**Six-axis machine tending arm, 50 kg**

**Who needs it**
- Machine shops that run five-axis machining centres unattended. The arm carries loaded pallets between racks, a setting station and the machine.
- Supplied as a floor-standing six-axis arm with its floor plate and pallet gripper.

**What it must do**
- Payload 50 kg, gripper included. Reach 2,061 mm, from the centre of the base to the wrist centre.
- Work all round itself. Also serve a rack behind it over its own top, without swinging round: wrist 1,200 mm behind the base centre and 1,200 mm up.
- Main axes at least 160°/s, wrist axes at least 220°/s.
- Bend the tool at least 110° either way.
- Repeat a position within ±0.1 mm.
- About 20 pallet moves an hour, two shifts.

**What it meets**
- Pallet: 320 mm square, held by one edge. That edge carries a 32 mm coupling pin and two 16 mm index pins 90 mm apart. The loaded centre of mass is at the pallet's middle.
- Tool flange to ISO 9409-1-80-6-M8.
- The cell's controller cabinet: 200 V three-phase to each axis, 5 and 24 V besides; air at 6 bar.
- Concrete floor, M20 anchors.

**Limits**
- Floor space 950 × 850 mm.
- No more than 850 kg with floor plate, gripper and loaded pallet.
- Coolant mist and chips: IP54.

**If something fails**
- Without power, the arm holds still and knows its position afterwards. Without air, the pallet stays gripped.
- If the control fails, the three main axes still stop at the ends of their travel, against full motor torque.

**Making it**
- 1,000 a year.
- The maker is a machine shop that works with a foundry. It can't grind gear flanks or cut spiral teeth.

The designer's answer:

## What a pallet held by its edge does to the arm

The pallet's middle lies 160 mm from the gripped edge. A 24 mm adapter plate, a 44 mm coupling and 175 mm from wrist centre to tool flange put the load 403 mm ahead of the wrist's bend axis. The coupling also sits 92 mm off the flange's axis, which makes the lever 413 mm: 50 × 9.81 × 0.413 = 203 N m.

With the arm stretched level, the load hangs 2.32 m from the shoulder and makes 1,140 N m. I estimate the links at 90 kg (lower arm), 55 (elbow with its motors), 14 (forearm) and 35 (wrist). They add about 1,700 N m.

## Reaching over the top

The links are 870 mm, then 1,025 mm with a 210 mm offset at the elbow. Reach is 145 + 870 + √(1,025² + 210²) = 2,061 mm. For the rack behind, the lower arm leans back 21° and the elbow turns to 157°, where 90° is straight. The elbow therefore has to pass the straight position, and this settles its drive.

| Choice | Taken | Alternative | Why the alternative loses |
|---|---|---|---|
| Elbow drive | motor and reducer at the elbow | motor at the shoulder, parallel link | a parallelogram goes flat within 180°; the elbow turns 286° |
| Wrist motors | three behind the gear case at the elbow, nested shafts | two of them in the wrist | it loads axis 3 with 8 kg at 1.05 m, or 82 N m, and puts plugs and encoders in the coolant |
| Axis 1 motor | beside the axis, hollow reducer | on the axis | it fills the only place where cables twist instead of winding round the base |
| Axis 1 stop | swinging lever | two fixed lugs | a 39 mm and a 40 mm lug at 210 mm radius use up 22° of the circle |

The wrist shafts bring extra gears, and rolling the wrist needs all three motors to move together.

## Six drives

| Axis | Needed | Rated / peak, N m | Motor and ratio |
|---|---|---|---|
| 1 | about 600 kg m² to swing | 1,960 / 4,900 | 4.4 kW, 105 |
| 2 | 2,840 N m | 3,760 / 9,400 | 4.4 kW, 156 |
| 3 | 1,200 N m | 1,460 / 3,670 | 2.5 kW, 144 |
| 4, 5 | 203 N m | 216 / 640 | 1 kW, 120 |
| 6 | 45 N m | 147 / 390 | 1 kW, 84 |

At peak torque axis 1 reaches full speed in about 0.4 s. Axes 1 to 3 use cycloidal reducers whose own bearings carry the joints; the wrist uses strain wave units on crossed rollers.

In the wrist the reducers come last. Backlash of 0.12 mm at a 36 mm pitch radius, divided by 80, leaves 0.04 mrad, or 0.02 mm at the pallet from each such mesh.

## Iron to the elbow, aluminium beyond it

The lower arm is a ductile iron box, 172 × 113 mm at its slimmest, with 9 mm walls. Full peak torque there gives about 50 MPa. Beyond the elbow each kilogram loads two joints, so the castings are A356. The forearm tube, 115 mm outside and 95 inside at its slimmest, sees 46 MPa even if all of axis 3's peak torque acted on it.

Aluminium is weak under screw heads. The elbow's twelve M12 carrier screws must pull 51 kN each to hold twice the peak of 3,670 N m by friction, at a coefficient of 0.15, which is 460 MPa under a bare head. Four 6.35 mm steel segment washers spread the load, so the screws can be tightened to 62 kN.

| Pieces | Material | Process |
|---|---|---|
| Base | grey cast iron | sand cast, milled |
| Turret, lower arm | ductile iron | sand cast with cores, milled |
| Elbow housing, forearm, fork, bend housing, wrist covers | A356 | sand cast, milled or turned |
| Wrist hub, gripper plate | 6061-T6 | turned; milled |
| Floor plate, stop lever | S235 | plasma cut, drilled |
| Gears | 16MnCr5 | turned, hobbed or milled, case hardened, bores or seats ground |
| Nested shafts, tool flange | 42CrMo4 | turned, shafts' bearing seats ground |
| Cable tube, bearing cartridges, trunnion | C45 | turned, seats ground |
| Guards, hood, covers | DC01 | laser cut, folded where needed |
| Plate gasket | NBR | die cut |

A thousand a year pays for patterns and core boxes, but not for dies of this size. The castings therefore have draft, windows that hold their cores, and 3 mm of stock on most machined faces.

## Ends of travel

- **Axis 1:** a lever hangs on the turret. The base's lug swings it 24° against a pad on either side, which ends travel about 2° past ±180°.
- **Axis 2:** a lug 190 mm from the axis meets a polyurethane pad on the turret: 9,400 / 0.19 = 49.5 kN, or 21 MPa on what chamfers and screw holes leave of its 70 × 40 mm.
- **Axis 3:** 40 mm buffers meet the lower arm 222 mm from the elbow: 16.5 kN, 13 MPa.

These are sized for the motors' torque alone. The weight of arm and load can add 2,840 N m on axis 2, which makes 28 MPa there, and 1,200 N m on axis 3. They aren't made for a crash at full speed; after one, pads, lever and pin are renewed and the reducer is inspected. A failed control can bring an axis in at that speed, axis 1 with ½ × 600 × 3.14² = 2,960 J. Before release, all three axes need stops that absorb such a crash with 50 kg on the flange. This may cost axes 2 and 3 some travel, but axis 1 must keep its ±180° to work all round. The model doesn't have such stops yet; it still has the ones listed above.

## Standing on the floor

The foot alone would put its screws 180 mm from the middle. At 9,400 N m, tipping over the foot's edge, its four far screws would pull 6.0 kN each. The 800 × 740 mm plate brings this down to 3.5 kN per anchor, ignoring the weight.

## Cables, air and position

The trunk rises through a 60 mm bore in axis 1 and twists over 680 mm between its clamps. It then runs outside the arm, clamped on both sides of axes 2 and 3. Two sockets at the base's rear take power and signals. Two lithium packs keep the absolute encoders counting, and each board has a spare socket, so a new pack goes in before the old one comes out. The bought coupling locks by spring and releases by air.

## Building and greasing it

1. Screw reducer 1 under the turret, add base and cable tube, and set this on the floor plate.
2. Fit motor 1, then the lower arm with both its reducers, and motor 2. Keep the arm slung until the brake holds.
3. Add elbow housing and motor 3, then the forearm with its shafts already inside.
4. Build up the wrist. A shim under each cartridge sets its bevels' backlash.
5. Insert the wrist motors, lay the harness, and close the connector plate.

Each main reducer has grease ports on both sides, so fresh grease drives out the old. Pairs of 4 mm pin holes set each axis to zero.

## Check against the brief

| Target | Verdict |
|---|---|
| 50 kg | met statically on axes 1 to 3 and 6; not shown on axes 4 and 5, which have only 6% in hand, less the bend housing's own weight: with reducer 6 and tool flange, it must be summed against these 13 N m |
| Reach 2,061 mm; all round; over the top | met: 2,061 mm, ±180°, 21° back with the elbow at 157° |
| 160 and 220°/s | met: 178 and 250°/s at least |
| Bend 110° | met: 125°, but 120° when the gripper's long side points at the forearm, where it would touch the wrist hub |
| ±0.1 mm | to be tested |
| 20 moves an hour | to be tested: lifting at full stretch and speed asks 9 kW of a 4.4 kW motor, so only in bursts; the motor's torque at 4,630 rpm, its heat and the reducers' life must be worked out first |
| Pallet, tool flange, cabinet, air, anchors | met: bores for a 32 mm pin and two 16 mm pins 90 mm apart; six M8 on 80 mm; 200 V motors, 5 V encoders, 24 V brakes and valve; 6 bar coupling; eight M20 anchors |
| 950 × 850 mm | met at 819 × 740 mm without the cable plugs; open with them: plugs must be chosen that fit, with their cables' bends, in the 131 mm left |
| 850 kg | not shown: 570 + 150 + 50 = 770 kg, estimated, leaves only 9%; the pieces' weights must be added up |
| IP54 | to be tested |
| Power or air lost | to be tested: motor 2's brake must hold 2,840 / 156 = 18 N m; batteries keep the position and a spring locks the pallet |
| Stops against motor torque | not met for an axis that arrives at full speed; against torque alone to be tested: axis 2's pads see 21 MPa from the motor, and up to 28 with the weight of arm and load |
| 1,000 a year; no ground or spiral teeth | met: sand castings, straight teeth with unground flanks |

Two weak spots remain. Unground teeth run at 10 to 18 m/s in the wrist at full speed, so they will be loud and wear sooner than ground ones. Their life over two shifts is still to be calculated; if it falls short, ground gears must be bought in. The tool hose's conduit is bent to about 20 mm radius near full turns of axis 4, and is a wear part; before release it needs a wider loop, or axis 4 a shorter range.

design.py (build123d, millimetres) builds the pieces and their assembly, and ends with product, the parts list, where each made piece names the folder of its shop programs. Its other words: bodies: what moves as one, the first standing still; joins: how the copies of a body hold; joints: a tree, each at 0 in the pose drawn; stops: copies that meet at the end of a range; couples: gears, screws, belts and cables; followers: pushed along until they touch; order: each copy with the way it comes from, and how far; show: about six seconds of the product at work; stands: false if it is held, hung or bolted down; mounted: what a wall, door or bench holds; yearly: how many are made in a year; spec: the ratings, loads, sizes and flows of such a product; drives: what moves each axis; tools: tool points with their payload; harnesses: wires and cables with their ends, holds and runs, cut to length; tolerances: datums, sizes and fits that matter, by piece. Part 1 of 4:

FILE: design.py
"""Six-axis machine tending arm, 50 kg payload and 2061 mm reach, on its floor plate, with a pallet gripper."""
import math
from bisect import bisect
from functools import cache
from itertools import accumulate
from typing import NamedTuple

from build123d import *


X, Y, Z = Vector(1, 0, 0), Vector(0, 1, 0), Vector(0, 0, 1)
STANDING = (Align.CENTER, Align.CENTER, Align.MIN)
HANGING = (Align.CENTER, Align.CENTER, Align.MAX)


# ---------------------------------------------------------------- kinds of sizes


class Holes(NamedTuple):
    """Holes that go in from a plane. kind: clear, tap or ream. A spot face or counterbore rises from the plane by above.
    fine: a thread's pitch, if it isn't the coarse one; duct: how far the tap drill goes on; point: the angle of the drill's point, where it is drawn."""
    name: str
    plane: Plane
    points: list
    d: float
    depth: float
    kind: str = "clear"
    spot: float = 0
    above: float = 0
    fine: float = 0
    duct: float = 0
    point: float = 180


class Seat(NamedTuple):
    """A round machined seat: its floor is the plane, and it is cut from so far above. cored: the diameter that is open before;
    fit: the depth over which it locates another part, behind a lead-in; ramp: the width of a 30 degree lead-in, where an O-ring enters."""
    name: str
    plane: Plane
    d: float
    above: float
    cored: float = 0
    fit: float = 0
    ramp: float = 0


class Pad(NamedTuple):
    """A flat machined face; with a corner radius it is a pocket."""
    name: str
    plane: Plane
    length: float
    width: float
    above: float
    corner: float = 0


class Gland(NamedTuple):
    """The groove of an O-ring of this bore, in a machined face."""
    name: str
    plane: Plane
    bore: float


class Turned(NamedTuple):
    """Steps (diameter, up to z) outside and inside, from z = start. Grooves are (diameter, from z, width).
    ramps: for the z of an outer edge that a lip seal passes, the height of its 20 degree cone."""
    start: float
    outside: list
    inside: list = []
    grooves: list = []
    bore_grooves: list = []
    ramps: dict = {}


class Keyway(NamedTuple):
    """A keyway to DIN 6885 on the +x side of a shaft or bore."""
    d: float
    width: float
    start: float
    end: float


class Teeth(NamedTuple):
    module: float
    count: int
    start: float
    end: float


class Gear(NamedTuple):
    blank: Turned
    teeth: Teeth
    keyway: Keyway = None


class Mitre(NamedTuple):
    """A straight mitre gear on its stem. z runs from the apex of its cones."""
    module: float
    count: int
    face: float
    back: float
    stem: Turned
    keyway: Keyway


class Folded(NamedTuple):
    """A strip of sheet: a flat base from x = 0 to its length, and (angle, leg) for each bend ahead of it and behind it."""
    thickness: float
    width: float
    base: float
    ahead: list
    behind: list
    holes: list


class Socket(NamedTuple):
    """A panel socket: its place on the plate, its flange, its cut-out and its screws."""
    at: tuple
    flange: tuple
    window: tuple
    screws: list


class Servo(NamedTuple):
    """A servomotor. Its flange seats on z = 0 and its shaft points along +z; brake and encoder are (diameter, length)."""
    flange: float
    flange_t: float
    pilot: float
    pcd: float
    screw: int
    shaft: float
    shaft_l: float
    key: float
    end_screw: int
    stator_l: float
    brake: tuple
    encoder: tuple
    power_at: tuple
    signal_at: tuple
    plugs_out: Vector
    power_plug: int


class Cycloidal(NamedTuple):
    """A cycloidal reducer. The carrier's face is z = 0; flange is the case flange's span in z."""
    od: float
    body: float
    pilot: float
    flange: tuple
    length: float
    carrier: float
    bore: float
    case_points: list
    case_screw: int
    carrier_points: list
    carrier_screw: int
    ratio: float


class StrainWave(NamedTuple):
    """A strain wave reducer. The flange's rear face is z = 0 and the output looks along +z."""
    od: float
    body: float
    depth: float
    out_z: float
    out_d: float
    bore: float
    flange_points: list
    out_points: list


def plane(origin, normal, x_dir=None):
    return Plane(origin, x_dir=x_dir or (Y if abs(normal.X) > 0.9 else X), z_dir=normal)


def polar(radius, angle, centre=(0, 0)):
    return (centre[0] + radius * math.cos(math.radians(angle)), centre[1] + radius * math.sin(math.radians(angle)))


def ring(pcd, count, start=0, centre=(0, 0)):
    return [polar(pcd / 2, start + 360 * k / count, centre) for k in range(count)]


def corners(*points):
    return [(sx * x, sy * y) for x, y in points for sx in (1, -1) for sy in (1, -1)]


def on_rim(axis, radius, angle, along=0):
    """The plane that touches a drum about this plane's normal."""
    out = axis.x_dir.rotate(Axis((0, 0, 0), axis.z_dir), angle)
    return Plane(axis.offset(along).origin + out * radius, x_dir=axis.z_dir, z_dir=out)


def grease_port(at, duct, points=((0, 0),), **spot_face):
    """M10 x 1, for a taper plug DIN 906 or a nipple DIN 71412."""
    return Holes("grease port", at, points, 10, 13, "tap", fine=1, duct=duct, point=118, **spot_face)


def zero_hole(at):
    """Each joint has one on either link: the axis is at zero when gauge pins in the two stand in one plane."""
    return Holes("zero hole", at, [(0, 0)], 4, 8, "ream", point=118)


# ---------------------------------------------------------------- axes

SHOULDER_X, SHOULDER_Z = 145, 540
LOWER_ARM, ELBOW_OFFSET, FOREARM, WRIST = 870, 210, 1025, 175
POSE = {"S": 75, "L": -13, "U": -61, "R": 75, "B": 77, "T": -40}
RANGE = {"S": (-180, 180), "L": (-90, 135), "U": (-80, 206), "R": (-360, 360), "B": (-125, 125), "T": (-360, 360)}

# ---------------------------------------------------------------- shop standards

PITCH = {3: 0.5, 4: 0.7, 5: 0.8, 6: 1, 8: 1.25, 10: 1.5, 12: 1.75, 16: 2, 20: 2.5}
CLEAR = {3: 3.4, 4: 4.5, 5: 5.5, 6: 6.6, 8: 9, 10: 11, 12: 13.5, 16: 17.5, 20: 22}
HEAD = {3: (5.5, 2.5), 4: (7, 3), 5: (8.5, 4), 6: (10, 5), 8: (13, 6), 10: (16, 8), 12: (18, 10), 16: (24, 14), 20: (30, 17)}  # ISO 4762: head, key
WASHER = {8: (8.4, 16, 1.6), 10: (10.5, 20, 2), 20: (21, 37, 3)}  # ISO 7089
KEY_DEPTH = {4: (2.5, 1.8), 5: (3, 2.3), 6: (3.5, 2.8), 8: (4, 3.3), 10: (5, 3.3)}  # DIN 6885: in the shaft, in the hub
CIRCLIP = {12: (11.5, 1, 1.1, 1.8), 30: (28.6, 1.5, 1.6, 3.5), 55: (52, 2, 2.15, 5.4), 60: (57, 2, 2.15, 5.8)}  # DIN 471: groove, thickness, groove width, ring width
SNAP_RING = {24: (24.8, 1, 1.1, 1.75), 42: (43.2, 1.5, 1.6, 2.3), 78: (79.2, 1.5, 1.6, 2.3)}  # type SB, for bores: the same sizes
BEARINGS = {"6801": (12, 21, 5), "6901": (12, 24, 6), "6201": (12, 32, 10), "6806": (30, 42, 7), "6812": (60, 78, 10), "pivot": (100, 116, 8)}
SLIP, PRESS, LEAD_IN, PILOT_PLAY = 0.03, 0.01, 0.5, 0.09  # the last on pilots of 100 and more
RAMP_RUN = 2.75  # of a 20 degree cone, for each mm of its height
# Only the ring that turns against its load is tight, and the bearings have C3 clearance
JOURNAL = 0.01  # over a bearing's bore, ground to m5
HOUSED = {name: outside + 0.005 for name, (_, outside, _) in BEARINGS.items()}  # bearing seats in steel, ground to H6
IN_ALLOY = {name: outside - PRESS for name, (_, outside, _) in BEARINGS.items()}  # in aluminium, which grows when warm, M7
STOCK, DRAFT = 3, 2  # on castings
BACKLASH = 0.12
KEY_L, HUB_L, FACE = 12, 16, 12  # keys, hubs and teeth of the wrist drive
SHEET, HEAVY_SHEET = 1.9, 3.04
BEND_R = {SHEET: 2, HEAVY_SHEET: 4}
CORD, CORD_GROOVE = 2.5, (3.3, 1.95)  # O-rings, and their grooves' width and depth

# ---------------------------------------------------------------- bought drives

# Motors and reducers are built to the robot maker's order: main sizes are those of catalogue units of their rating, hole patterns are adapted
BIG_SERVO = Servo(180, 18, 114.3, 200, 12, 35, 60, 10, 8, 135, (118, 45), (84, 45), (84, 7, -163), (52, 22, -205), Y, 40)
ELBOW_SERVO = Servo(130, 12, 110, 145, 8, 24, 50, 8, 6, 120, (104, 40), (84, 40), (68, 26, -141), (52, 22, -182), Y, 23)
WRIST_SERVO = Servo(80, 8, 70, 90, 6, 19, 40, 6, 6, 105, (74, 32), (64, 26), (52, 0, -100), (14, 0, -173), -Z, 17)
MOTOR_PILOT_L, MOTOR_SHOULDER, MOTOR_BEARING = 3, 5, (20, -15, -3)  # the bearing: over the shaft, from z, to z
S_UNIT = Cycloidal(347, 290, 284, (36, 72), 102, 265, 111, ring(316, 12), 12, ring(230, 12, 15), 16, 35)
L_UNIT = Cycloidal(325, 278, 270, (35, 85), 137, 250, 56, ring(300, 16, 11.25), 12,
                   [polar(112, 90 * k + a) for k in range(4) for a in (-21, -7, 7, 21)], 16, 52)
U_UNIT = Cycloidal(238, 200, 196, (28, 68), 104, 182, 44, ring(220, 12, 15), 10,
                   [polar(80, 90 * k + a) for k in range(4) for a in (-18, 0, 18)], 12, 48)
CASE_GAP, CASE_PILOT_L, CARRIER_RECESS, CRANK_ROOM = 8, 18, 6, 22
INPUT_BEARING = (126, 40, 56)  # in the hollow reducer: diameter, from z, to z
WAVE_40 = StrainWave(160, 127, 30, 30, 100, 56, ring(144, 12, 15), ring(84, 8))
WAVE_32 = StrainWave(138, 100, 25, 27, 80, 25, ring(122, 8, 22.5), ring(34, 6))
WAVE_FLANGE_T, WAVE_RATIO, WAVE_RECESS, WAVE_CAM = 12, 80, 3, (20, 8.2, 21)  # the cam: under the output, from, to
WAVE_SEAL_D, WAVE_SEAL_L, WAVE_COLLAR_D = 35, 6, 42  # round the input of size 32; the collar takes the cam's thrust
SLEEVE_D, SLEEVE_BORE, SLEEVE_OUT = 55, 44, 22  # the hollow input of size 40

# ---------------------------------------------------------------- hard stops of axes 1 to 3
# They are not for use at speed: after such a crash, pads, lever and pin are renewed and the reducer is inspected.

STOP_OVERRUN = 2  # degrees beyond the controller's limits
STOP_PAD, STOP_PAD_BACK, STOP_PAD_SCREWS = (70, 40, 16), 4, [(22, 0), (-22, 0)]  # polyurethane on a steel back
# Axis 1 turns more than a full circle between its stops: a lever hangs on the turret, and the base's lug swings it against a pad on either side
LEVER_X, LEVER_Z, LEVER_SWING, LEVER_PAD_AT = 200, 270, 24, 80
LEVER_W, LEVER_T, LEVER_HEAD, LEVER_REACH, LEVER_BORE, LEVER_PLAY = 40, 31.75, 24, 141, 24, 0.5
LEVER_BOSS = plane((LEVER_X - LEVER_T / 2 - LEVER_PLAY, 0, LEVER_Z), X)
LEVER_HOLE = Holes("pivot hole", plane((0, 0, LEVER_T), Z), [(0, 0)], LEVER_BORE, LEVER_T + 1)
STOP_PIN_HOLE = Holes("stop pin hole", LEVER_BOSS, [(0, 0)], 20, 37, "ream", point=118)
STOP_PIN = Turned(-35, [(20.04, 0), (LEVER_BORE - 0.2, 32.5), (32, 39)])
STOP_PIN_THREAD = Holes("puller thread", plane((0, 0, STOP_PIN.outside[-1][1]), Z), [(0, 0)], 10, 16, "tap")


def swing_face(side):
    """The face of the turret's ear whose pad the lever meets when it has swung to that side."""
    down, aside = (-Z).rotate(Axis.X, side * LEVER_SWING), (Y * side).rotate(Axis.X, side * LEVER_SWING)
    return Plane(Vector(LEVER_X, 0, LEVER_Z) + down * LEVER_PAD_AT + aside * (LEVER_W / 2 + STOP_PAD[2]), x_dir=down, z_dir=-aside)


# Axis 2: a lug on the lower arm's ear meets a pad on one of the turret's two horns
STOP_R, STOP_ANGLE = 190, 165  # the lug: from the shoulder axis, and from the lower arm's line
STOP_LUG, STOP_Y, HORN_T = (42, 50, 80), -51, 52
HORN = [(-88, 164), (-88, 215), (-12, 215), (90, 130), (-13, 100), (-13, 136), (-32, 164)]  # y, from the shoulder axis


def stop_face(limit, side):
    """The face of the horn whose pad the lug meets just beyond a limit of axis 2."""
    x, z = polar(1, 90 - limit - STOP_ANGLE + side * STOP_OVERRUN)
    out, along = Vector(x, 0, z), Vector(-z, 0, x) * side
    return Plane(Vector(SHOULDER_X, STOP_Y, SHOULDER_Z) + out * STOP_R + along * (STOP_LUG[1] / 2 + 1 + STOP_PAD[2]), x_dir=Y * side, z_dir=-along)


SWING_FACES, STOP_FACES = [swing_face(side) for side in (1, -1)], [stop_face(limit, side) for limit, side in zip(RANGE["L"], (1, -1))]
PAD_THREADS = [Holes("pad threads", face, STOP_PAD_SCREWS, 6, 11, "tap") for face in SWING_FACES + STOP_FACES]

# ---------------------------------------------------------------- floor plate and base

PLATE_L, PLATE_W, PLATE_T, PLATE_CORNER, PLATE_CHAMFER = 800, 740, 31.75, 10, 1.5
PLATE_TOP = plane((0, 0, PLATE_T), Z)
FOOT_POINTS, DOWEL_POINTS, DOWEL_D = corners((202, 180), (148, 180)), [(205, 125), (-100, -190)], 12
# A round dowel places the base and a diamond pin clocks it; the pin's lands lie across the line between the two
DOWEL_L, DOWEL_SUNK, DIAMOND_HEAD = 50, 24, 20
DIAMONDS = {8: (6, 2), 12: (9, 2.5)}  # diameter: width of the waist, of the lands
PIN_COLLAR, PIN_SEAT = (2, 2), (3, 2.1)  # wider than the pin by, height: the piece that goes over a diamond pin traps its collar
DOWEL_LINE = Vector(DOWEL_POINTS[0]) - Vector(DOWEL_POINTS[1])
ANCHOR_HOLES = Holes("anchor holes", PLATE_TOP, corners((310, 325), (362, 272)), CLEAR[20], PLATE_T)
PLATE_HOLES = [ANCHOR_HOLES,
               Holes("levelling threads", PLATE_TOP, corners((365, 335)), 16, PLATE_T + 5, "tap"),
               Holes("base threads", PLATE_TOP, FOOT_POINTS, 20, PLATE_T + 6, "tap")]
PLATE_DOWELS = Holes("dowel holes", PLATE_TOP, DOWEL_POINTS, DOWEL_D, PLATE_T + 1, "ream")
PLATE_PIN_SEAT = Holes("collar seat", PLATE_TOP, DOWEL_POINTS[1:], DOWEL_D + PIN_SEAT[0], PIN_SEAT[1])

FOOT_L, FOOT_W, FOOT_T, FOOT_CORNER, FOOT_NOTCH = 470, 424, 28, 30, (220, 22)
BASE_TOP, BASE_CEILING, BASE_REAR, TUNNEL_FLOOR = 100, 80, -385, 16
BASE_DRUM = [(200, 20), (180, 42), (172, BASE_TOP + CARRIER_RECESS + STOCK)]  # radius, z
BASE_ROOM_R = 158
BASE_RIB = [(212, 56, 20), (170, 36, 102)]  # toward the foot's front corners: reach, width, z
TUNNEL_TOP = 161
BASE_LUG_X, BASE_LUG_W, BASE_LUG_FOOT = (-236, -183), 39, 100  # its flanks lie as the swung lever does
TUNNEL = [(-392, 156, 166), (-320, 156, 162), (-250, 153, 138), (-180, 148, 110), (-110, 134, 100)]  # x, half width, height
TUNNEL_ROOM = [(-400, 134, 142), (-325, 141, 146), (-250, 140, 125), (-175, 130, 90), (-100, 110, 70)]
TUBE_D, TUBE_FLANGE, TUBE_POINTS, TUBE_SEAL_Z = 70, 110, ring(92, 4, 45), 88
PANEL_W, PANEL_H, PANEL_T, PANEL_Z, PANEL_CORNER = 302, 158, 4.76, 80, 24
PANEL_POINTS = corners((90, 72), (144, 30))
GASKET_T, GASKET_SQUEEZED, GASKET_WINDOW = 1.5, 1.25, (270, 126)
FOOT_HOLES = Holes("foot holes", plane((0, 0, FOOT_T - 2), Z), FOOT_POINTS, CLEAR[20], FOOT_T, spot=40, above=4)
BASE_DOWELS = Holes("dowel holes", plane((0, 0, 0), -Z), [(x, -y) for x, y in DOWEL_POINTS], DOWEL_D, FOOT_T + 2, "ream")
S_CARRIER_HOLES = Holes("carrier holes", plane((0, 0, BASE_CEILING), -Z), S_UNIT.carrier_points, CLEAR[16], 30, spot=28, above=STOCK)
TUBE_THREADS = Holes("cable tube threads", S_CARRIER_HOLES.plane, TUBE_POINTS, 6, 13, "tap")
PANEL_THREADS = Holes("connector plate threads", plane((BASE_REAR, 0, PANEL_Z), -X), PANEL_POINTS, 5, 13, "tap")
BASE_CLIP_THREAD = Holes("clip thread", plane((-235, 30, 0), -Z), [(0, 0)], 6, TUNNEL_FLOOR + 3, "tap")
BASE_EARTH_THREAD = Holes("earth thread", plane((-325, 100, 0), -Z), [(0, 0)], 5, TUNNEL_FLOOR + 3, "tap")
S_ZERO_ANGLE = -62
BASE_PORT, BASE_ZERO = grease_port(on_rim(Plane.XY, 175, -90, 90), 96), zero_hole(on_rim(Plane.XY, 175, S_ZERO_ANGLE, 90))
BASE_UNDERSIDE = [Pad("sole", plane((-78, 0, 0), -Z), 640, 430, STOCK), Pad("drain", plane((186, 0, 0.8), -Z), 70, 50, 0.8),  # for condensate
                  Seat("cable tube seat", S_CARRIER_HOLES.plane, TUBE_FLANGE + 4, STOCK, TUBE_D - 6),
                  Seat("tube seal mouth", S_CARRIER_HOLES.plane.offset(-3), TUBE_D, 3, TUBE_D - 6, 3, ramp=1.3),
                  S_CARRIER_HOLES, TUBE_THREADS, BASE_CLIP_THREAD, BASE_DOWELS]
BASE_UPPER_SIDE = [Seat("rim", plane((0, 0, BASE_TOP + CARRIER_RECESS), Z), 348, STOCK, TUBE_D - 6),
                   Seat("carrier seat", plane((0, 0, BASE_TOP), Z), S_UNIT.carrier, CARRIER_RECESS, TUBE_D - 6, CARRIER_RECESS),
                   Seat("cable tube bore", plane((0, 0, BASE_CEILING - 1), Z), TUBE_D, 21, TUBE_D - 6, 21),
                   Seat("grease sump", plane((0, -63, 88), Z), 36, BASE_TOP - 88)]  # it drains the reducer's bore to the port
BASE_REAR_SIDE = [Pad("connector face", PANEL_THREADS.plane, 320, 176, 7), PANEL_THREADS]

# connector plate and what it carries
POWER_SOCKET = Socket((0, -40), (140, 43), (112, 35), corners((65, 16)))  # heavy-duty housing, size 24 B
SIGNAL_SOCKET = Socket((0, 24), (113, 43), (86, 35), corners((51.5, 16)))  # size 16 B
SOCKET_FLANGE_T, SOCKET_DEPTH, MODULE_PITCH = 5, 16, 14.6
SOCKET_SCREWS = [(socket.at[0] + u, socket.at[1] + v) for socket in (POWER_SOCKET, SIGNAL_SOCKET) for u, v in socket.screws]
BOARD_SIZE, BOARD_T, BOARD_HOLES, STANDOFF_L = (56, 40), 1.6, corners((23.5, 15.5)), 10
BOARD_POINTS, BATTERY_POINTS, BATTERY_SCREWS = [(-92, 28), (92, 28)], [(-96, -9), (96, -9)], [(-31, 0), (31, 0)]  # the screws lie beyond the cell's ends
AIR_POINT, AIR_HOLE, EARTH_POINT = (-100, -49), 12.5, (112, -46)
STANDOFF_D, BATTERY_SIZE, EARTH_NUT_T, EARTH_LUG_T = 4.2, (70, 22, 22), 4.7, 1
EARTH_WASHER = (5.3, 10, 1)  # serrated; each earth point is masked in painting, as all machined seats are

# ---------------------------------------------------------------- turret

TABLE_SEAT, TABLE_TOP, TABLE_R, TABLE_CEILING = BASE_TOP + S_UNIT.flange[1], 266, 182, 248
CENTRE_GEAR = Gear(Turned(203, [(124, 222), (207.5, 242)], [(110, 206), (74, 230), (170, 242)]), Teeth(2.5, 81, 222, 242))
CENTRE_GEAR_HOLES = Holes("screw holes", plane((0, 0, 230), Z), ring(92, 6), CLEAR[6], 25)
S_PINION = Gear(Turned(MOTOR_SHOULDER, [(54, 40), (72.5, 62)], [(35, 62)]), Teeth(2.5, 27, 40, 62), Keyway(35, 10, MOTOR_SHOULDER, 62))
S_MOTOR_ANGLE, S_MOTOR_Z, LEDGE_T = 195, 283, 33
S_SEAT_ANGLE = 190  # the motor is turned so that its terminal box clears the lower arm when that lies back
S_MOTOR_XY = polar(CENTRE_GEAR.teeth.module * (CENTRE_GEAR.teeth.count + S_PINION.teeth.count) / 2, S_MOTOR_ANGLE)
S_MOTOR_FACE = plane((*S_MOTOR_XY, S_MOTOR_Z), Z)
S_WASHER = Turned(0, [(46, 4)], [(CLEAR[8], 4)])
TUBE_BORE, TUBE_NECK, TUBE_TOP, TUBE_TRACK = 60.325, 65, 280, (242, 262)  # the neck takes the boot; the lip seal runs on the track
CABLE_TUBE = Turned(BASE_CEILING - 6, [(TUBE_FLANGE, BASE_CEILING), (TUBE_D - SLIP, TABLE_TOP + 2), (TUBE_NECK, TUBE_TOP)], [(TUBE_BORE, TUBE_TOP)],
                    [(TUBE_D - 2 * CORD_GROOVE[1], TUBE_SEAL_Z - CORD_GROOVE[0] / 2, CORD_GROOVE[0])], ramps={TABLE_TOP + 2: 2})
TUBE_HOLES = Holes("flange holes", plane((0, 0, CABLE_TUBE.start), -Z), TUBE_POINTS, CLEAR[6], 6)
LIP_SEAL = (TUBE_D, 90, 10)
L_CARRIER_Y, L_MOTOR_Y, CHEEK_MID, CHEEK_WALL = -10, 18, 138, 10
CHEEK = [(190, -70, 70, 112, 156), (240, -140, 150, 103, 170), (300, -178, 232, 100, 176), (400, -172, 288, 100, 177), (480, -135, 300, 100, 177),
         (540, -88, 298, 100, 177), (600, -28, 284, 100, 177), (660, 44, 246, 102, 174), (700, 102, 188, 112, 164)]  # z, rear, front, inner, outer
CHEEK_ROOM = [(-220, 280), (215, 280), (215, 358), (60, 372), (-28, 470), (-32, 540), (-220, 540)]  # x, z
CHEEK_WINDOW, CHEEK_WINDOW_D = (-110, 322), 70
# radius, y; the bowl is wide enough for the face mill to reach its floor
BOWL_OUTSIDE = [(140, L_CARRIER_Y - CARRIER_RECESS - STOCK), (150, 30), (171, 92), (174, CHEEK_MID), (172, 184)]
BOWL_INSIDE, BOWL_HOLE = [(132, L_MOTOR_Y + STOCK), (157, 95), (160, 185)], 88
SHOULDER_AXIS = plane((SHOULDER_X, 0, SHOULDER_Z), Y, -Z)
GUSSET_X, GUSSET_Y, GUSSET_T = 118, 32, 16
S_CASE_THREADS = Holes("reducer threads", plane((0, 0, TABLE_SEAT), -Z), S_UNIT.case_points, 12, 23, "tap")
S_MOTOR_THREADS = Holes("motor threads", S_MOTOR_FACE, ring(BIG_SERVO.pcd, 4, S_SEAT_ANGLE + 45), 12, 21, "tap")
LEDGE_HOLES = Holes("fixture holes", S_MOTOR_FACE, [polar(r, S_SEAT_ANGLE + side * a) for r, a in ((80, 12), (92, 31)) for side in (1, -1)], CLEAR[8], 40)
POST_THREADS = Holes("post threads", plane((0, 0, TABLE_TOP - 1), Z), [(-22, -156), (42, -152)], 8, 18, "tap", 24, 2)
# Each main reducer has ports on both of its sides, so that fresh grease drives the old through it
TABLE_PORTS, BOWL_PORT = grease_port(plane((0, 0, TABLE_TOP), Z), 24, [(12, -118), (104, -62)]), grease_port(on_rim(SHOULDER_AXIS, 145.5, -56.5, 2), 103)
TABLE_ZERO, BOWL_ZERO = zero_hole(on_rim(Plane.XY, TABLE_R, S_ZERO_ANGLE, 185)), zero_hole(on_rim(SHOULDER_AXIS, 144, -90, -4))
GUARD_Y = 5  # the cable guard stands toward the cheek, clear of the lower arm's ear
GUARD_THREADS = Holes("guard threads", plane((0, GUARD_Y, TABLE_TOP), Z), [(70, -80), (70, -45)], 6, 11, "tap")
L_MOTOR_FACE = plane((SHOULDER_X, L_MOTOR_Y, SHOULDER_Z), Y)
L_CARRIER_FACE = plane((SHOULDER_X, L_CARRIER_Y, SHOULDER_Z), -Y)
L_CARRIER_HOLES = Holes("carrier holes", L_MOTOR_FACE, L_UNIT.carrier_points, CLEAR[16], L_MOTOR_Y - L_CARRIER_Y)
L_MOTOR_THREADS = Holes("motor threads", L_MOTOR_FACE, ring(BIG_SERVO.pcd, 4, 45), 12, 42, "tap")
CHEEK_CLIP_THREAD = Holes("clip thread", plane((-125, 97, 412), -Y), [(0, 0)], 6, 20, "tap")
BRACKET_HOLES = Holes("shipping bracket holes", plane((0, 98, 0), -Y), [(-112, 462), (-46, 540), (10, 318), (186, 318)], CLEAR[8], 80)
TURRET_UNDERSIDE = [Seat("reducer face", S_CASE_THREADS.plane, 2 * TABLE_R + 6, STOCK, S_UNIT.pilot - 8),
                    Seat("reducer bore", plane((0, 0, BASE_TOP + S_UNIT.length + 2), -Z), S_UNIT.pilot, 32, S_UNIT.pilot - 14, 32),
                    Seat("seal bore", plane((0, 0, TABLE_CEILING + 11), -Z), LIP_SEAL[1], 11, TUBE_D + 6, 11), S_CASE_THREADS]
TURRET_UPPER_SIDE = [Seat("motor face", S_MOTOR_FACE, 230, STOCK, 72),
                     Seat("motor pilot", S_MOTOR_FACE.offset(-5), BIG_SERVO.pilot, 5, 72, 5),
                     Seat("pinion room", S_MOTOR_FACE.offset(-76), 78, 71, 72), S_MOTOR_THREADS, POST_THREADS]
TURRET_CROWN, TABLE_FLAT = Pad("crown", plane((85, 48, SHOULDER_Z + 171), Z), 250, 284, 4), 176  # the casting rests on these flats
TURRET_MOTOR_SIDE = [Seat("bowl floor", L_MOTOR_FACE, 256, STOCK, BOWL_HOLE), Seat("motor pilot", L_MOTOR_FACE.offset(-5), BIG_SERVO.pilot, 5, BOWL_HOLE, 5), L_MOTOR_THREADS]
TURRET_ARM_SIDE = [Seat("rim", L_CARRIER_FACE.offset(CARRIER_RECESS), 286, STOCK, BOWL_HOLE),
                   Seat("carrier seat", L_CARRIER_FACE, L_UNIT.carrier, CARRIER_RECESS, BOWL_HOLE, CARRIER_RECESS)]

# hose rail and cable guard
CLIP_BAND, CLIP_T, CLIP_FOOT = 15, 2, 11
TRUNK_CLIP, HOSE_CLIP, TOOL_CLIP, CONDUIT_CLIP = 29, 34, 11, 14
RAIL_CENTRE, RAIL_R, RAIL_END, RAIL_T, RAIL_W = (-115, -50), 160, 56, 9.53, 44
RAIL_POST = Turned(0, [(20, 61)], [(CLEAR[8], 61)])
RAIL_CLIPS = [(polar(RAIL_R, 185, RAIL_CENTRE), 185), (polar(RAIL_R, 240, RAIL_CENTRE), 240), ((10, RAIL_CENTRE[1] - RAIL_R), 270)]  # hose's middle, outward angle
CABLE_GUARD = Folded(HEAVY_SHEET, 180, 26, [(90, 62), (-58, 70)], [], [(12, -y) for _, y in GUARD_THREADS.points])


def clip_reach(d):
    """From a clip's screw to the middle of its loop."""
    return d / 2 + CLIP_T + CLIP_FOOT


RAIL_CLIP_POINTS = [polar(-clip_reach(HOSE_CLIP), angle, hose) for hose, angle in RAIL_CLIPS]

# ---------------------------------------------------------------- lower arm: x along it, z outward from the reducers' flanges

ARM_Y = L_CARRIER_Y - L_UNIT.flange[1]
ARM_MID, ARM_WALL, ARM_BORE_L = 22, 9, CASE_PILOT_L + 2
ARM = [(-152, 152, 5, 96), (20, 150, 5, 100), (150, 120, 5, 112), (300, 94, 5, 118), (450, 86, 5, 118),
       (600, 87, 5, 116), (740, 100, 5, 112), (850, 118, 5, 108), (989, 119, 5, 107)]  # x, half width, inner, outer
ARM_HUBS = [(0, 166, [(132, 22), (126, 62), (98, 78), (0, 83)]), (LOWER_ARM, 124, [(95, 22), (92, 72), (70, 90), (0, 94)])]  # x, radius, grease room
ARM_FLANGE_T, ARM_ROOM, ARM_PAD_Z, STOP_EAR = 36, (126, 785), 122, [(130, 84), (STOP_R + 27, 34)]  # the ear: from the shoulder axis, half width
ARM_CROWN, ARM_BOSS = [(92, 92), (76, 112)], plane((725, 22, ARM_PAD_Z), Z)  # on the outer face: round the elbow axis, and below it
WINDOW_X, WINDOW, WINDOW_COVER, WINDOW_SCREWS = (290, 480), (90, 52), (124, 86), corners((32, 32))
CHANNEL_X, HOSE_CHANNEL = 400, Folded(SHEET, 250, 56, [(90, 28)], [(90, 28)], [(9, -95), (47, 95)])
ARM_SEAT = plane((0, 0, 0), -Z)
L_CASE_THREADS = Holes("shoulder threads", ARM_SEAT, L_UNIT.case_points, 12, 23, "tap")
U_CASE_THREADS = Holes("elbow threads", plane((LOWER_ARM, 0, 0), -Z), U_UNIT.case_points, 10, 19, "tap")
WINDOW_THREADS = Holes("cover threads", ARM_SEAT, [(x + u, v) for x in WINDOW_X for u, v in WINDOW_SCREWS], 5, 18, "tap")
BOSS_THREADS = Holes("equipment threads", ARM_BOSS, [(0, -16), (0, 16)], 6, 12, "tap")
ARM_CLIP_THREADS = Holes("clip threads", plane((0, 0, ARM_PAD_Z), Z), [(x, -clip_reach(HOSE_CLIP)) for x in (240, 560)], 6, 20, "tap")
ARM_EARTH_THREAD = Holes("earth thread", ARM_CLIP_THREADS.plane, [(222, 38)], 5, 20, "tap")
CHANNEL_THREADS = Holes("channel threads", plane((CHANNEL_X, 0, ARM_PAD_Z), Z), [(-v, u - HOSE_CHANNEL.base / 2) for u, v in HOSE_CHANNEL.holes], 6, 18, "tap")
ARM_PORTS = [grease_port(plane((x, 0, z), Z), 27, [(0, -45), (0, 45)]) for x, z in ((0, 98), (LOWER_ARM, ARM_CROWN[1][1]))]
ELBOW_HUB = plane((LOWER_ARM, 0, 0), Z)
HUB_PORTS = [grease_port(on_rim(ELBOW_HUB, r, angle, z), 34) for r, angle, z in ((124, 84, 28), (118, -13, 58))]
ARM_ZEROS = [zero_hole(on_rim(Plane.XY, ARM_HUBS[0][1], -90, 10)), zero_hole(on_rim(ELBOW_HUB, ARM_HUBS[1][1], 90, 10))]
ARM_SHOULDER_END = [Seat("shoulder face", ARM_SEAT, 332, STOCK, L_UNIT.pilot - 8),
                    Seat("shoulder bore", ARM_SEAT.offset(-ARM_BORE_L), L_UNIT.pilot, ARM_BORE_L, L_UNIT.pilot - 8, ARM_BORE_L),
                    *[Pad("cover face", plane((x, 0, 0), -Z), 140, 100, STOCK) for x in WINDOW_X], L_CASE_THREADS, WINDOW_THREADS]
ARM_ELBOW_END = [Seat("elbow face", U_CASE_THREADS.plane, 254, STOCK, U_UNIT.pilot - 8),
                 Seat("elbow bore", U_CASE_THREADS.plane.offset(-ARM_BORE_L), U_UNIT.pilot, ARM_BORE_L, U_UNIT.pilot - 8, ARM_BORE_L), U_CASE_THREADS]
LUG_END = Pad("lug end", plane((*polar(STOP_R, -STOP_ANGLE), -STOP_LUG[2]), -Z), 50, 50, STOCK)
L_INPUT = Gear(Turned(8, [(50, 70), (23, 143), (30, 163)], [(35, 60), (CLEAR[8], 163)]), Teeth(1.5, 18, 143, 163), Keyway(35, 10, 8, 53))
U_INPUT = Gear(Turned(8, [(38, 58), (19, 109), (25, 129)], [(24, 50), (CLEAR[6], 129)]), Teeth(1.25, 18, 109, 129), Keyway(24, 8, 8, 43))
CRANK_TEETH = 54

# ---------------------------------------------------------------- elbow housing

U_CARRIER_Y, U_MOTOR_Y = ARM_Y + U_UNIT.flange[1], 0
ELBOW_AXIS = plane((0, 0, 0), Y)
DRUM_OUTSIDE = [(120, U_CARRIER_Y - CARRIER_RECESS - STOCK), (123, 0), (121, 34)]  # radius, y
DRUM_INSIDE = [(96, U_MOTOR_Y + STOCK), (100, 90)]
# A hollow box joins the drum's front half to the whole underside of the gear case
ELBOW_BOX = [(-20, -112, 112, -28, 26), (50, -108, 128, -33, 56), (120, -82, 150, -35, 80), (180, -36, 195, -72, 89),
             (240, 32, 232, -89, 90), (314, 128, 225, -84, 84)]  # x, bottom, top, right, left
ELBOW_BOX_ROOM = [(70, -76, 100, -19, 48), (120, -60, 107, -21, 66), (180, -13, 107, -55, 76), (240, 56, 120, -57, 68), (272, 98, 122, -44, 48)]
BOX_DECK, BOX_FILLET, BOX_WINDOW, BOX_WINDOW_D = 122, 16, plane((192, 0, -23), X.rotate(Axis.Y, 44), Y), 44  # the deck lies under the wrist's motors
CASE_REAR, CASE_FRONT, CASE_FLOOR, CASE_BORE, FOREARM_FLANGE = 206, 306, 225, 110, 184
SHAFT_END_ROOM = (26, 221)  # diameter, from x
WRIST_MODULE, WRIST_CENTRES = 1.5, 60
WRIST_MOTOR_ANGLE = {"R": 90, "B": 330, "T": 210}
WRIST_MOTOR_XY = {axis: polar(WRIST_CENTRES, angle) for axis, angle in WRIST_MOTOR_ANGLE.items()}
PINION_ROOM, PINION_ROOM_END = 65, 297
CASE_BORE_L = CASE_FRONT - PINION_ROOM_END + STOCK  # the spigot bore runs out into the pinions' rooms
SHELF_X, SHELF_Y, SHELF_Z = -124, (-30, 16), (72, 116)
EQUIPMENT_PAD = Pad("equipment pad", plane((265, 0, 326), Z), 56, 120, STOCK + 1)
EQUIPMENT_THREADS = Holes("equipment threads", EQUIPMENT_PAD.plane, corners((13, 44)), 8, 14, "tap")
BUFFER_D, BUFFER_H, BUFFER_Y, DOG_Y = 40, 15, -123, (-56, -146)  # the stop of axis 3: 16.5 kN, 13 MPa at peak torque
FLANK_AT, FLANK_HALF, FLANK_SLOPE = 222, 90, 5  # the lower arm where a buffer meets it: from the elbow axis, half width, degrees


def buffer_face(limit, side):
    """The face of the elbow's dog whose buffer meets a flank of the lower arm just beyond a limit of axis 3."""
    along = X.rotate(Axis.Y, 90 + limit - side * STOP_OVERRUN)
    across = along.rotate(Axis.Y, -90 * side)
    normal = -across.rotate(Axis.Y, side * FLANK_SLOPE) - Y * math.tan(math.radians(DRAFT))
    return Plane(along * FLANK_AT + across * (FLANK_HALF + BUFFER_H) + Y * BUFFER_Y, x_dir=along.rotate(Axis.Y, side * FLANK_SLOPE), z_dir=normal)


BUFFER_THREADS = [Holes("buffer thread", buffer_face(limit, side), [(0, 0)], 8, 23, "tap") for limit, side in zip(RANGE["U"], (1, -1))]
CASE_BACK, CASE_FACE = plane((CASE_REAR, 0, ELBOW_OFFSET), -X, -Y), plane((CASE_FRONT, 0, ELBOW_OFFSET), X)
U_MOTOR_FACE, U_CARRIER_FACE = plane((0, U_MOTOR_Y, 0), Y), plane((0, U_CARRIER_Y, 0), -Y)
U_CARRIER_HOLES = Holes("carrier holes", U_MOTOR_FACE, U_UNIT.carrier_points, CLEAR[12], 37)
SEGMENT_R, SEGMENT_CHORD, SEGMENT_T = 93, 66, 6.35  # steel washers, each under three carrier screws
U_MOTOR_THREADS = Holes("motor threads", U_MOTOR_FACE, ring(ELBOW_SERVO.pcd, 4, 45), 8, 17, "tap")
DRUM_PORT, DRUM_ZERO = grease_port(on_rim(ELBOW_AXIS, 122.5, 148, -14), 102), zero_hole(on_rim(ELBOW_AXIS, 122, 180, -20))
WRIST_MOTOR_THREADS = Holes("wrist motor threads", CASE_BACK, [p for xy in WRIST_MOTOR_XY.values() for p in ring(WRIST_SERVO.pcd, 4, 45, xy)], 6, 14, "tap")
FOREARM_POINTS = [polar(80, lobe + a) for lobe in WRIST_MOTOR_ANGLE.values() for a in (32, 60, 88)]
FOREARM_THREADS = Holes("forearm threads", CASE_FACE, FOREARM_POINTS, 10, 23, "tap")
FOREARM_GLAND = Gland("seal groove", CASE_FACE, CASE_BORE + 6)
HOOD_THREADS = Holes("hood threads", plane((SHELF_X, -6, 102), -X), [(-11, 0), (11, 0)], 6, 13, "tap")
SHELF_THREAD = Holes("clip thread", plane((-96, 2, SHELF_Z[1]), Z), [(0, 0)], 6, 13, "tap")
CASE_CLIP_THREAD = Holes("clip thread", plane((250, 92, 250), Y), [(0, 0)], 6, 13, "tap")
CASE_PORTS = [grease_port(plane((265, 46, 288), Y), 30, spot=18, above=24), grease_port(plane((276, -90, 180), -Y), 14, spot=18, above=STOCK)]
ELBOW_FIXTURE_HOLES = Holes("fixture holes", ELBOW_AXIS.offset(82), [(-110, -84), (108, -88), (126, 58)], CLEAR[8], 122)
HOOD = Folded(HEAVY_SHEET, 100, 74, [(55, 62)], [], [(10, -5), (10, -27)])
ELBOW_MOTOR_SIDE = [Seat("motor face", U_MOTOR_FACE, 188, STOCK, 46), Seat("motor pilot", U_MOTOR_FACE.offset(-5), ELBOW_SERVO.pilot, 5, 46, 5),
                    U_CARRIER_HOLES, U_MOTOR_THREADS, CASE_CLIP_THREAD, CASE_PORTS[0]]
ELBOW_ARM_SIDE = [Seat("rim", U_CARRIER_FACE.offset(CARRIER_RECESS), 246, STOCK, 46),
                  Seat("carrier seat", U_CARRIER_FACE, U_UNIT.carrier, CARRIER_RECESS, 46, CARRIER_RECESS), CASE_PORTS[1]]
ELBOW_BACK = [Pad("motor face", CASE_BACK.shift_origin((CASE_REAR, 0, ELBOW_OFFSET + 20)), 194, 184, 2 * STOCK, corner=9.5),
              *[Seat("motor pilot", CASE_BACK.shift_origin(CASE_BACK.from_local_coords(xy)).offset(-4), WRIST_SERVO.pilot, 4, PINION_ROOM, 4) for xy in WRIST_MOTOR_XY.values()],
              Pad("hood face", HOOD_THREADS.plane, 56, 70, STOCK), WRIST_MOTOR_THREADS, HOOD_THREADS]
ELBOW_FRONT = [Seat("forearm face", CASE_FACE, 248, 5, CASE_BORE - 6),
               Seat("spigot bore", CASE_FACE.offset(-CASE_BORE_L), CASE_BORE, CASE_BORE_L, CASE_BORE - 6, CASE_BORE_L), FOREARM_GLAND, FOREARM_THREADS]
ELBOW_TOP = [Seat("clip shelf", plane((-88, -6, SHELF_Z[1]), Z), 92, STOCK + 1), SHELF_THREAD]

# ---------------------------------------------------------------- forearm and its shafts: z along it, from the elbow axis

CROSS_X = 144  # the wrist's cross shafts lie so far behind its centre
FORK_Y = 68  # half the fork's width
APEX_Z = FOREARM - CROSS_X
HUB_BACK = 78  # from the apex to the output of reducer 4
FOREARM_END = APEX_Z - HUB_BACK - WAVE_40.out_z
SLEEVE_END = FOREARM_END - WAVE_40.depth - SLEEVE_OUT
FOREARM_FLANGE_T, SPIGOT_L, FOREARM_NOSE, REAR_BEARING_Z = 18, 6, 159, 305
FOREARM_REAR, SEAL_HUB_D, SHAFT_SEAL, SHAFT_SEAL_Z = 292, 92, (60, 80, 8), 301  # the seal keeps the gear case's grease out of the forearm
FOREARM_COLLAR, FOREARM_BOSS = [(55, 662), (62, 672), (62, 714)], plane((0, -76, 425), -Y)
FOREARM_SKIN = [(69, CASE_FRONT + FOREARM_FLANGE_T + 1), (68, 365), (59, 440), (57, 700), (FOREARM_NOSE / 2, 748)]  # radius, z
FOREARM_ROOM = [(35, 322), (56, 332), (57, 365), (49, 440), (47, 704), (60.5, 734)]
VALVE_Z, VALVE_PAD, VALVE_X = 535, (56, 150), 64
VALVE_SIZE, VALVE_SCREWS = (40, 100, 40), [(0, -36), (0, 36)]
VALVE_ROOF = Folded(SHEET, 180, 68, [(90, 48)], [], [(26, v) for _, v in VALVE_SCREWS])
FOREARM_HOLES = Holes("flange holes", plane((0, 0, CASE_FRONT + FOREARM_FLANGE_T), Z), FOREARM_POINTS, CLEAR[10], FOREARM_FLANGE_T)
R_UNIT_THREADS = Holes("reducer threads", plane((0, 0, FOREARM_END), Z), WAVE_40.flange_points, 6, 15, "tap")
VALVE_THREADS = Holes("valve threads", plane((VALVE_X, 0, VALVE_Z), X), VALVE_SCREWS, 6, 10, "tap", point=118)
FOREARM_CLIP_THREADS = [Holes("clip thread", plane(side * 74 + Z * 700, side), [(0, 0)], 6, 13, "tap") for side in (X, -X)]
FOREARM_BOSS_THREAD = Holes("equipment thread", FOREARM_BOSS, [(0, 0)], 8, 14, "tap")
FOREARM_ZERO = zero_hole(on_rim(Plane.XY, FOREARM_NOSE / 2, 0, FOREARM_END - 8))
WHEEL_Z = {"T": 228, "B": 250, "R": 272}  # the three spur stages
WHEEL_TEETH = {"T": 41, "B": 48, "R": 48}
PINION_TEETH = {axis: round(2 * WRIST_CENTRES / WRIST_MODULE) - count for axis, count in WHEEL_TEETH.items()}


def tip_d(count):
    return WRIST_MODULE * (count + 2)


def wheel(count, bore, hub, key):
    """A wrist drive wheel: teeth from z = 0, then a hub that bears on an inner ring or a shoulder. A thin hub is cut right through by the keyway."""
    return Gear(Turned(0, [(tip_d(count), FACE), (hub, HUB_L)], [(bore, HUB_L)]), Teeth(WRIST_MODULE, count, 0, FACE), Keyway(bore, key, 0, HUB_L))


def pinion(axis):
    """A wrist motor's pinion: its sleeve reaches from the motor's shoulder to the plane of its wheel."""
    start, count = WHEEL_Z[axis] - CASE_REAR - 1, PINION_TEETH[axis]
    end = max(start + FACE + 2, WRIST_SERVO.shaft_l + 1)
    steps = [(32, start), (tip_d(count), start + FACE + 2)] + [(32, end)] * (end > start + FACE + 2)
    return Gear(Turned(MOTOR_SHOULDER, steps, [(WRIST_SERVO.shaft, end)]), Teeth(WRIST_MODULE, count, start, start + FACE + 2),
                Keyway(WRIST_SERVO.shaft, WRIST_SERVO.key, MOTOR_SHOULDER, end))


def groove(d, z, way=1):
    """The groove of a circlip that bears on the plane z, and lies on that side of it."""
    return (CIRCLIP[d][0], z if way > 0 else z - CIRCLIP[d][2], CIRCLIP[d][2])


def bore_groove(d, z):
    """The groove of a snap ring behind a bearing that begins at z."""
    return (SNAP_RING[d][0], z - SNAP_RING[d][2], SNAP_RING[d][2])


def under_hub(d, width, z):
    return Keyway(d, width, z + (HUB_L - KEY_L) / 2, z + (HUB_L + KEY_L) / 2)


# gears and shafts of the wrist drive
WHEEL_55, WHEEL_30, WHEEL_12, T_WHEEL = wheel(48, 55, 64, 5), wheel(48, 30, 33.5, 5), wheel(48, 12, 15.5, 4), wheel(WHEEL_TEETH["T"], 12, 15.5, 4)
PINIONS = {axis: pinion(axis) for axis in WHEEL_Z}
PINION_WASHER = Turned(0, [(28, 3)], [(CLEAR[6], 3)])
IDLER = Gear(Turned(0, [(tip_d(48), FACE)], [(BEARINGS["6201"][1] - 2 * PRESS, 10), (28, FACE)]), Teeth(WRIST_MODULE, 48, 0, FACE))
IDLER_PIN = Turned(-2.5, [(16, 0), (12 - PRESS, 20)])
IDLER_SPACER = Turned(10, [(18, 13.5)], [(12.1, 13.5)])  # the pin's screw clamps inner ring and spacer to the cover
IDLER_PIN_THREAD = Holes("thread", plane((0, 0, 20), Z), [(0, 0)], 6, 13, "tap")
B_SEATS, T_SEATS = (44, FORK_Y + WAVE_40.depth + 1), (36, 78)  # span of the bearings on each stem
NECK_BEARING_Z = HUB_BACK - 9
B_MITRE = Mitre(2.5, 26, 10, 41, Turned(41, [(34, B_SEATS[0]), (30 + JOURNAL, B_SEATS[1]), (30 - SLIP, 120)],
                                        [(HOUSED["6901"], T_SEATS[0] + 6), (19, T_SEATS[1] - 5), (HOUSED["6801"], T_SEATS[1]), (21.5, 120)],
                                        [groove(30, NECK_BEARING_Z + 7), groove(30, B_SEATS[1] + HUB_L)]), under_hub(30, 5, B_SEATS[1]))
T_MITRE = Mitre(2.5, 16, 8, 23.5, Turned(23.5, [(15.5, T_SEATS[0]), (12 + JOURNAL, T_SEATS[1]), (12 - SLIP, 98)], [],
                                         [groove(12, T_SEATS[1]), groove(12, T_SEATS[1] + HUB_L)]), under_hub(12, 4, T_SEATS[1]))
B_STEM_END, T_STEM_END, SOCKET_L = APEX_Z - B_MITRE.stem.outside[-1][1], APEX_Z - T_MITRE.stem.outside[-1][1], 20
CHIP_ROOM = 6  # a socket goes on so far behind the end of the stem in it
KEY_SHIFT = 1.5  # an inner shaft's key drops in clear of the shaft round it
OUTER_SHAFT = Turned(WHEEL_Z["R"] - 9, [(55 - SLIP, WHEEL_Z["R"] + HUB_L), (60 + JOURNAL, REAR_BEARING_Z + 10), (63.5, SLEEVE_END + SOCKET_L)],
                     [(HOUSED["6806"], WHEEL_Z["R"] + 1), (39, SLEEVE_END - CHIP_ROOM), (SLEEVE_D, SLEEVE_END + SOCKET_L)],
                     [groove(55, WHEEL_Z["R"], -1), groove(60, REAR_BEARING_Z, -1)], [bore_groove(42, WHEEL_Z["B"] + HUB_L)], {WHEEL_Z["R"] + HUB_L: 1.4})
MIDDLE_SHAFT = Turned(WHEEL_Z["B"] - 9, [(30 - SLIP, WHEEL_Z["B"] + HUB_L), (30 + JOURNAL, WHEEL_Z["R"] + 1), (33.5, WHEEL_Z["R"] + 6), (38.1, B_STEM_END + SOCKET_L)],
                      [(HOUSED["6901"], WHEEL_Z["B"]), (22, B_STEM_END - CHIP_ROOM), (30, B_STEM_END + SOCKET_L)],
                      [groove(30, WHEEL_Z["B"], -1)], [bore_groove(24, WHEEL_Z["T"] + HUB_L)])
INNER_SHAFT = Turned(WHEEL_Z["T"] - 4, [(12 - SLIP, WHEEL_Z["T"] + HUB_L), (12 + JOURNAL, WHEEL_Z["B"]), (15.5, WHEEL_Z["B"] + 3), (19.05, T_STEM_END + SOCKET_L - 2)],
                     [(0, T_STEM_END - CHIP_ROOM), (12, T_STEM_END + SOCKET_L - 2)], [groove(12, WHEEL_Z["T"], -1)])
# Both tubes are cold drawn, and are turned thin between their ends, centred on their bores: diameter, from z, to z
WAISTS = {"R": (46, REAR_BEARING_Z + 14, SLEEVE_END - CHIP_ROOM), "B": (30, WHEEL_Z["R"] - 1, B_STEM_END - CHIP_ROOM)}
SHAFTS = {"R": (OUTER_SHAFT, under_hub(55, 5, WHEEL_Z["R"]), Keyway(SLEEVE_D, 5, SLEEVE_END + 3, SLEEVE_END + SOCKET_L)),
          "B": (MIDDLE_SHAFT, under_hub(30, 5, WHEEL_Z["B"] - KEY_SHIFT), Keyway(30, 5, B_STEM_END + 3, B_STEM_END + SOCKET_L)),
          "T": (INNER_SHAFT, under_hub(12, 4, WHEEL_Z["T"] - KEY_SHIFT), Keyway(12, 4, T_STEM_END + 3, T_STEM_END + SOCKET_L))}

# ---------------------------------------------------------------- wrist

FORK_GAP, FORK_R, FORK_TAIL_R, NECK_R, SIDE_PLATE_T = (-54, 42.5), 81, 60, 44, 11

FORK_FLANGE, FORK_FLANGE_T, HUB_SEAT, HUB_SPIGOT = 146, 14, 62, 104
PIVOT_BORE, PIVOT_OD, PIVOT_W = BEARINGS["pivot"]
B_OUTPUT_Y, TRUNNION_Y = FORK_Y - WAVE_40.out_z, 52
FORK_POINTS = [polar(64, side + a) for side in (90, 270) for a in (-24, -8, 8, 24)]
WRIST_HUB = Turned(B_SEATS[0], [(56, 54), (HUB_SPIGOT - PILOT_PLAY, HUB_SEAT), (FORK_FLANGE, HUB_BACK + WAVE_RECESS)],
                   [(IN_ALLOY["6806"], B_SEATS[0] + 7), (39, NECK_BEARING_Z), (IN_ALLOY["6806"], HUB_BACK), (WAVE_40.out_d, HUB_BACK + WAVE_RECESS)])
HUB_HOLES = Holes("reducer holes", plane((0, 0, HUB_BACK - 15), -Z), WAVE_40.out_points, CLEAR[8], 16, spot=14, above=9)
HUB_THREADS = Holes("fork threads", plane((0, 0, HUB_SEAT), -Z), FORK_POINTS, 8, 22, "tap")
HUB_ZERO = zero_hole(on_rim(Plane.XY, FORK_FLANGE / 2, 0, HUB_BACK - 6))
SLEEVE_FLANGE_T = 5
SHIM_T = 0.46  # the middle size: the fitter picks the shim under each cartridge that gives its bevel pair their backlash
B_CARTRIDGE = Turned(B_SEATS[0], [(70 - 2 * SLIP, FORK_Y + SHIM_T), (86, FORK_Y + SLEEVE_FLANGE_T), (54, B_SEATS[1])],
                     [(HOUSED["6806"], B_SEATS[0] + 7), (39, B_SEATS[1] - 7), (HOUSED["6806"], B_SEATS[1])])
T_BORES = [(HOUSED["6901"], T_SEATS[0] + 6), (21, T_SEATS[1] - 6), (HOUSED["6901"], T_SEATS[1])]
T_CARTRIDGE = Turned(T_SEATS[0], [(46 - SLIP, FORK_Y + SHIM_T), (62, FORK_Y + SLEEVE_FLANGE_T), (34, T_SEATS[1])], T_BORES)
PIVOT_FLOAT = 0.5  # reducer 5 alone locates the bend housing; the pivot bearing's inner ring slides on the trunnion
PIVOT_SEAL, PIVOT_SEAL_BORE_L = (PIVOT_BORE, 110, 4), 8  # its lip looks outward, and keeps water off the pivot bearing and out of the T train's room
PIVOT_SEAL_Y, PIVOT_CORE = FORK_Y - PIVOT_W - LEAD_IN, PIVOT_SEAL[1] - 2 * STOCK
TRUNNION = Turned(T_SEATS[0], [(46 - SLIP, TRUNNION_Y), (PIVOT_BORE - SLIP, FORK_Y + PIVOT_FLOAT), (104, FORK_Y + 2), (34, T_SEATS[1])], T_BORES,
                  ramps={TRUNNION_Y: 1})
B_CARTRIDGE_HOLES = Holes("flange holes", plane((0, 0, FORK_Y + SLEEVE_FLANGE_T), Z), ring(78.5, 4, 45), CLEAR[4], SLEEVE_FLANGE_T)
T_CARTRIDGE_HOLES = B_CARTRIDGE_HOLES._replace(points=ring(54.5, 4, 45))
TRUNNION_HOLES = Holes("screw holes", plane((0, 0, FORK_Y + 2), Z), WAVE_40.out_points[1:], CLEAR[8], FORK_Y + 2 - TRUNNION_Y)
FORK_LEFT, FORK_RIGHT, FORK_BACK = plane((0, FORK_Y, 0), Y), plane((0, -FORK_Y, 0), -Y), plane((-CROSS_X - HUB_SEAT, 0, 0), -X)
RIM_POINTS = [p for p in WAVE_40.flange_points if p[0] > -60]
COVERED_POINTS = [p for p in WAVE_40.flange_points if p not in RIM_POINTS]
TAIL_POINTS = [polar(52, a, (-CROSS_X, 0)) for a in (90, 150, 210, 270)]
COVER_DOWEL_POINTS, COVER_DOWEL = [(-110, -56), (-110, 56)], (6, 20)  # tight in the fork, sliding in the covers; reamed in one set-up with the gears' centres
COVER_DOWEL_SEAT = COVER_DOWEL[0] - 2 * PRESS  # a P7 seat, which holds an ISO 2338 m6 dowel in the warm alloy
FORK_HOLES = Holes("flange holes", FORK_BACK, FORK_POINTS, CLEAR[8], FORK_FLANGE_T + 1)
FORK_SPOTS = Holes("spot faces", plane(FORK_BACK.offset(-FORK_FLANGE_T).origin, X), FORK_POINTS, CLEAR[8], 1, spot=17, above=STOCK)
BEND_AXIS, B_ZERO_ANGLE = plane((0, 0, 0), Y), -67.5
FORK_PORTS = [grease_port(plane((-CROSS_X, 0, side * NECK_R), Z * side), 16) for side in (1, -1)]
FORK_ZERO = zero_hole(on_rim(BEND_AXIS, FORK_R, B_ZERO_ANGLE, 7 - FORK_Y))
FORK_LEFT_SIDE = [Pad("left face", plane((-60, FORK_Y, 0), Y), 310, 186, STOCK + 1),
                  Seat("reducer seat", FORK_LEFT.offset(-WAVE_FLANGE_T), WAVE_40.od + 0.4, WAVE_FLANGE_T, WAVE_40.body - 6),
                  Seat("open rim", plane((30, FORK_Y - WAVE_FLANGE_T, 0), Y), 200, WAVE_FLANGE_T, 100),
                  Seat("reducer bore", FORK_LEFT.offset(-27), WAVE_40.body, 15, WAVE_40.body - 6, 15),
                  Seat("cartridge bore", plane((-CROSS_X, 0, 0), Y), 70, FORK_Y, 64, FORK_Y),
                  Holes("reducer threads", FORK_LEFT.offset(-WAVE_FLANGE_T), WAVE_40.flange_points, 6, 16, "tap"),
                  Holes("cover threads", FORK_LEFT, TAIL_POINTS, 6, 13, "tap"), Holes("dowel holes", FORK_LEFT, COVER_DOWEL_POINTS, COVER_DOWEL_SEAT, 12, "ream"),
                  Holes("cartridge threads", plane((-CROSS_X, FORK_Y, 0), Y), B_CARTRIDGE_HOLES.points, 4, 9, "tap")]
FORK_RIGHT_SIDE = [Pad("right face", plane((-60, -FORK_Y, 0), -Y), 310, 186, STOCK + 1),
                   Seat("bearing seat", FORK_RIGHT.offset(-PIVOT_W), PIVOT_OD - 3 * PRESS, PIVOT_W, PIVOT_CORE, PIVOT_W),
                   Seat("seal bore", FORK_RIGHT.offset(-PIVOT_W - PIVOT_SEAL_BORE_L), PIVOT_SEAL[1], PIVOT_SEAL_BORE_L, PIVOT_CORE, PIVOT_SEAL_BORE_L),
                   Seat("cartridge bore", plane((-CROSS_X, -22, 0), -Y), 46, FORK_Y - 22, 40, FORK_Y - 22),
                   Holes("cover threads", FORK_RIGHT, RIM_POINTS, 6, 17, "tap"), Holes("tail threads", FORK_RIGHT, TAIL_POINTS, 6, 13, "tap"),
                   Holes("dowel holes", FORK_RIGHT, COVER_DOWEL_POINTS, COVER_DOWEL_SEAT, 12, "ream"),
                   Holes("cartridge threads", plane((-CROSS_X, -FORK_Y, 0), -Y), T_CARTRIDGE_HOLES.points, 4, 9, "tap")]
FORK_REAR_SIDE = [Seat("flange face", FORK_BACK, FORK_FLANGE + 8, STOCK + 2, 64), Seat("spigot bore", FORK_BACK.offset(-8.5), HUB_SPIGOT, 8.5, 64, 8.5),
                  Seat("bevel room", FORK_BACK.offset(-40), 72, 31.5, 64), FORK_HOLES]
COVER_H = {"B": 62, "T": 40}
COVER_GRIP = {"B": 26, "T": 16}  # under the screws' heads
COVER_WALL, COVER_RIM, COVER_ROOM_R = 7, 18, 64.8  # covers, hub, fork, trunnion and reducer 5 are bedded on liquid gasket
COVER_BOSS_R, BOSSED_POINTS = 10, [p for p in RIM_POINTS if p[0] < -40]  # round the two screws that stand inside the rim
GEAR_Y = {"B": B_SEATS[1] + HUB_L - FACE, "T": T_SEATS[1] + HUB_L - FACE}  # the spur trains' inner faces


def cover_cuts(axis):
    """What is machined on a wrist cover, which lies on z = 0: from inside, and from outside."""
    idler, pin_end, top = (-CROSS_X / 2, 0), GEAR_Y[axis] - FORK_Y + IDLER_PIN.outside[-1][1], COVER_H[axis]
    boss = plane((*idler, GEAR_Y[axis] - FORK_Y + IDLER_SPACER.outside[0][1]), -Z)
    return ([Pad("joint face", plane((-58, 0, 0), -Z), 304, 186, STOCK), Seat("idler boss", boss, 32, STOCK), Seat("idler pin seat", boss.offset(-7), 12, 7, fit=7),
             Holes("dowel holes", plane((0, 0, 0), -Z), COVER_DOWEL_POINTS, COVER_DOWEL[0] + SLIP, 11, "ream")],
            [Holes("screw holes", plane((0, 0, COVER_GRIP[axis]), Z), RIM_POINTS + TAIL_POINTS, CLEAR[6], COVER_GRIP[axis], spot=11, above=top - COVER_GRIP[axis]),
             Holes("idler screw hole", plane((*idler, pin_end + 6), Z), [(0, 0)], CLEAR[6], 7, spot=18, above=3),
             grease_port(plane((0, 0, top), Z), 13, [(-108, 22), (26, -32)])])


T_UNIT_X, BEND_HUB_R = 128, 57
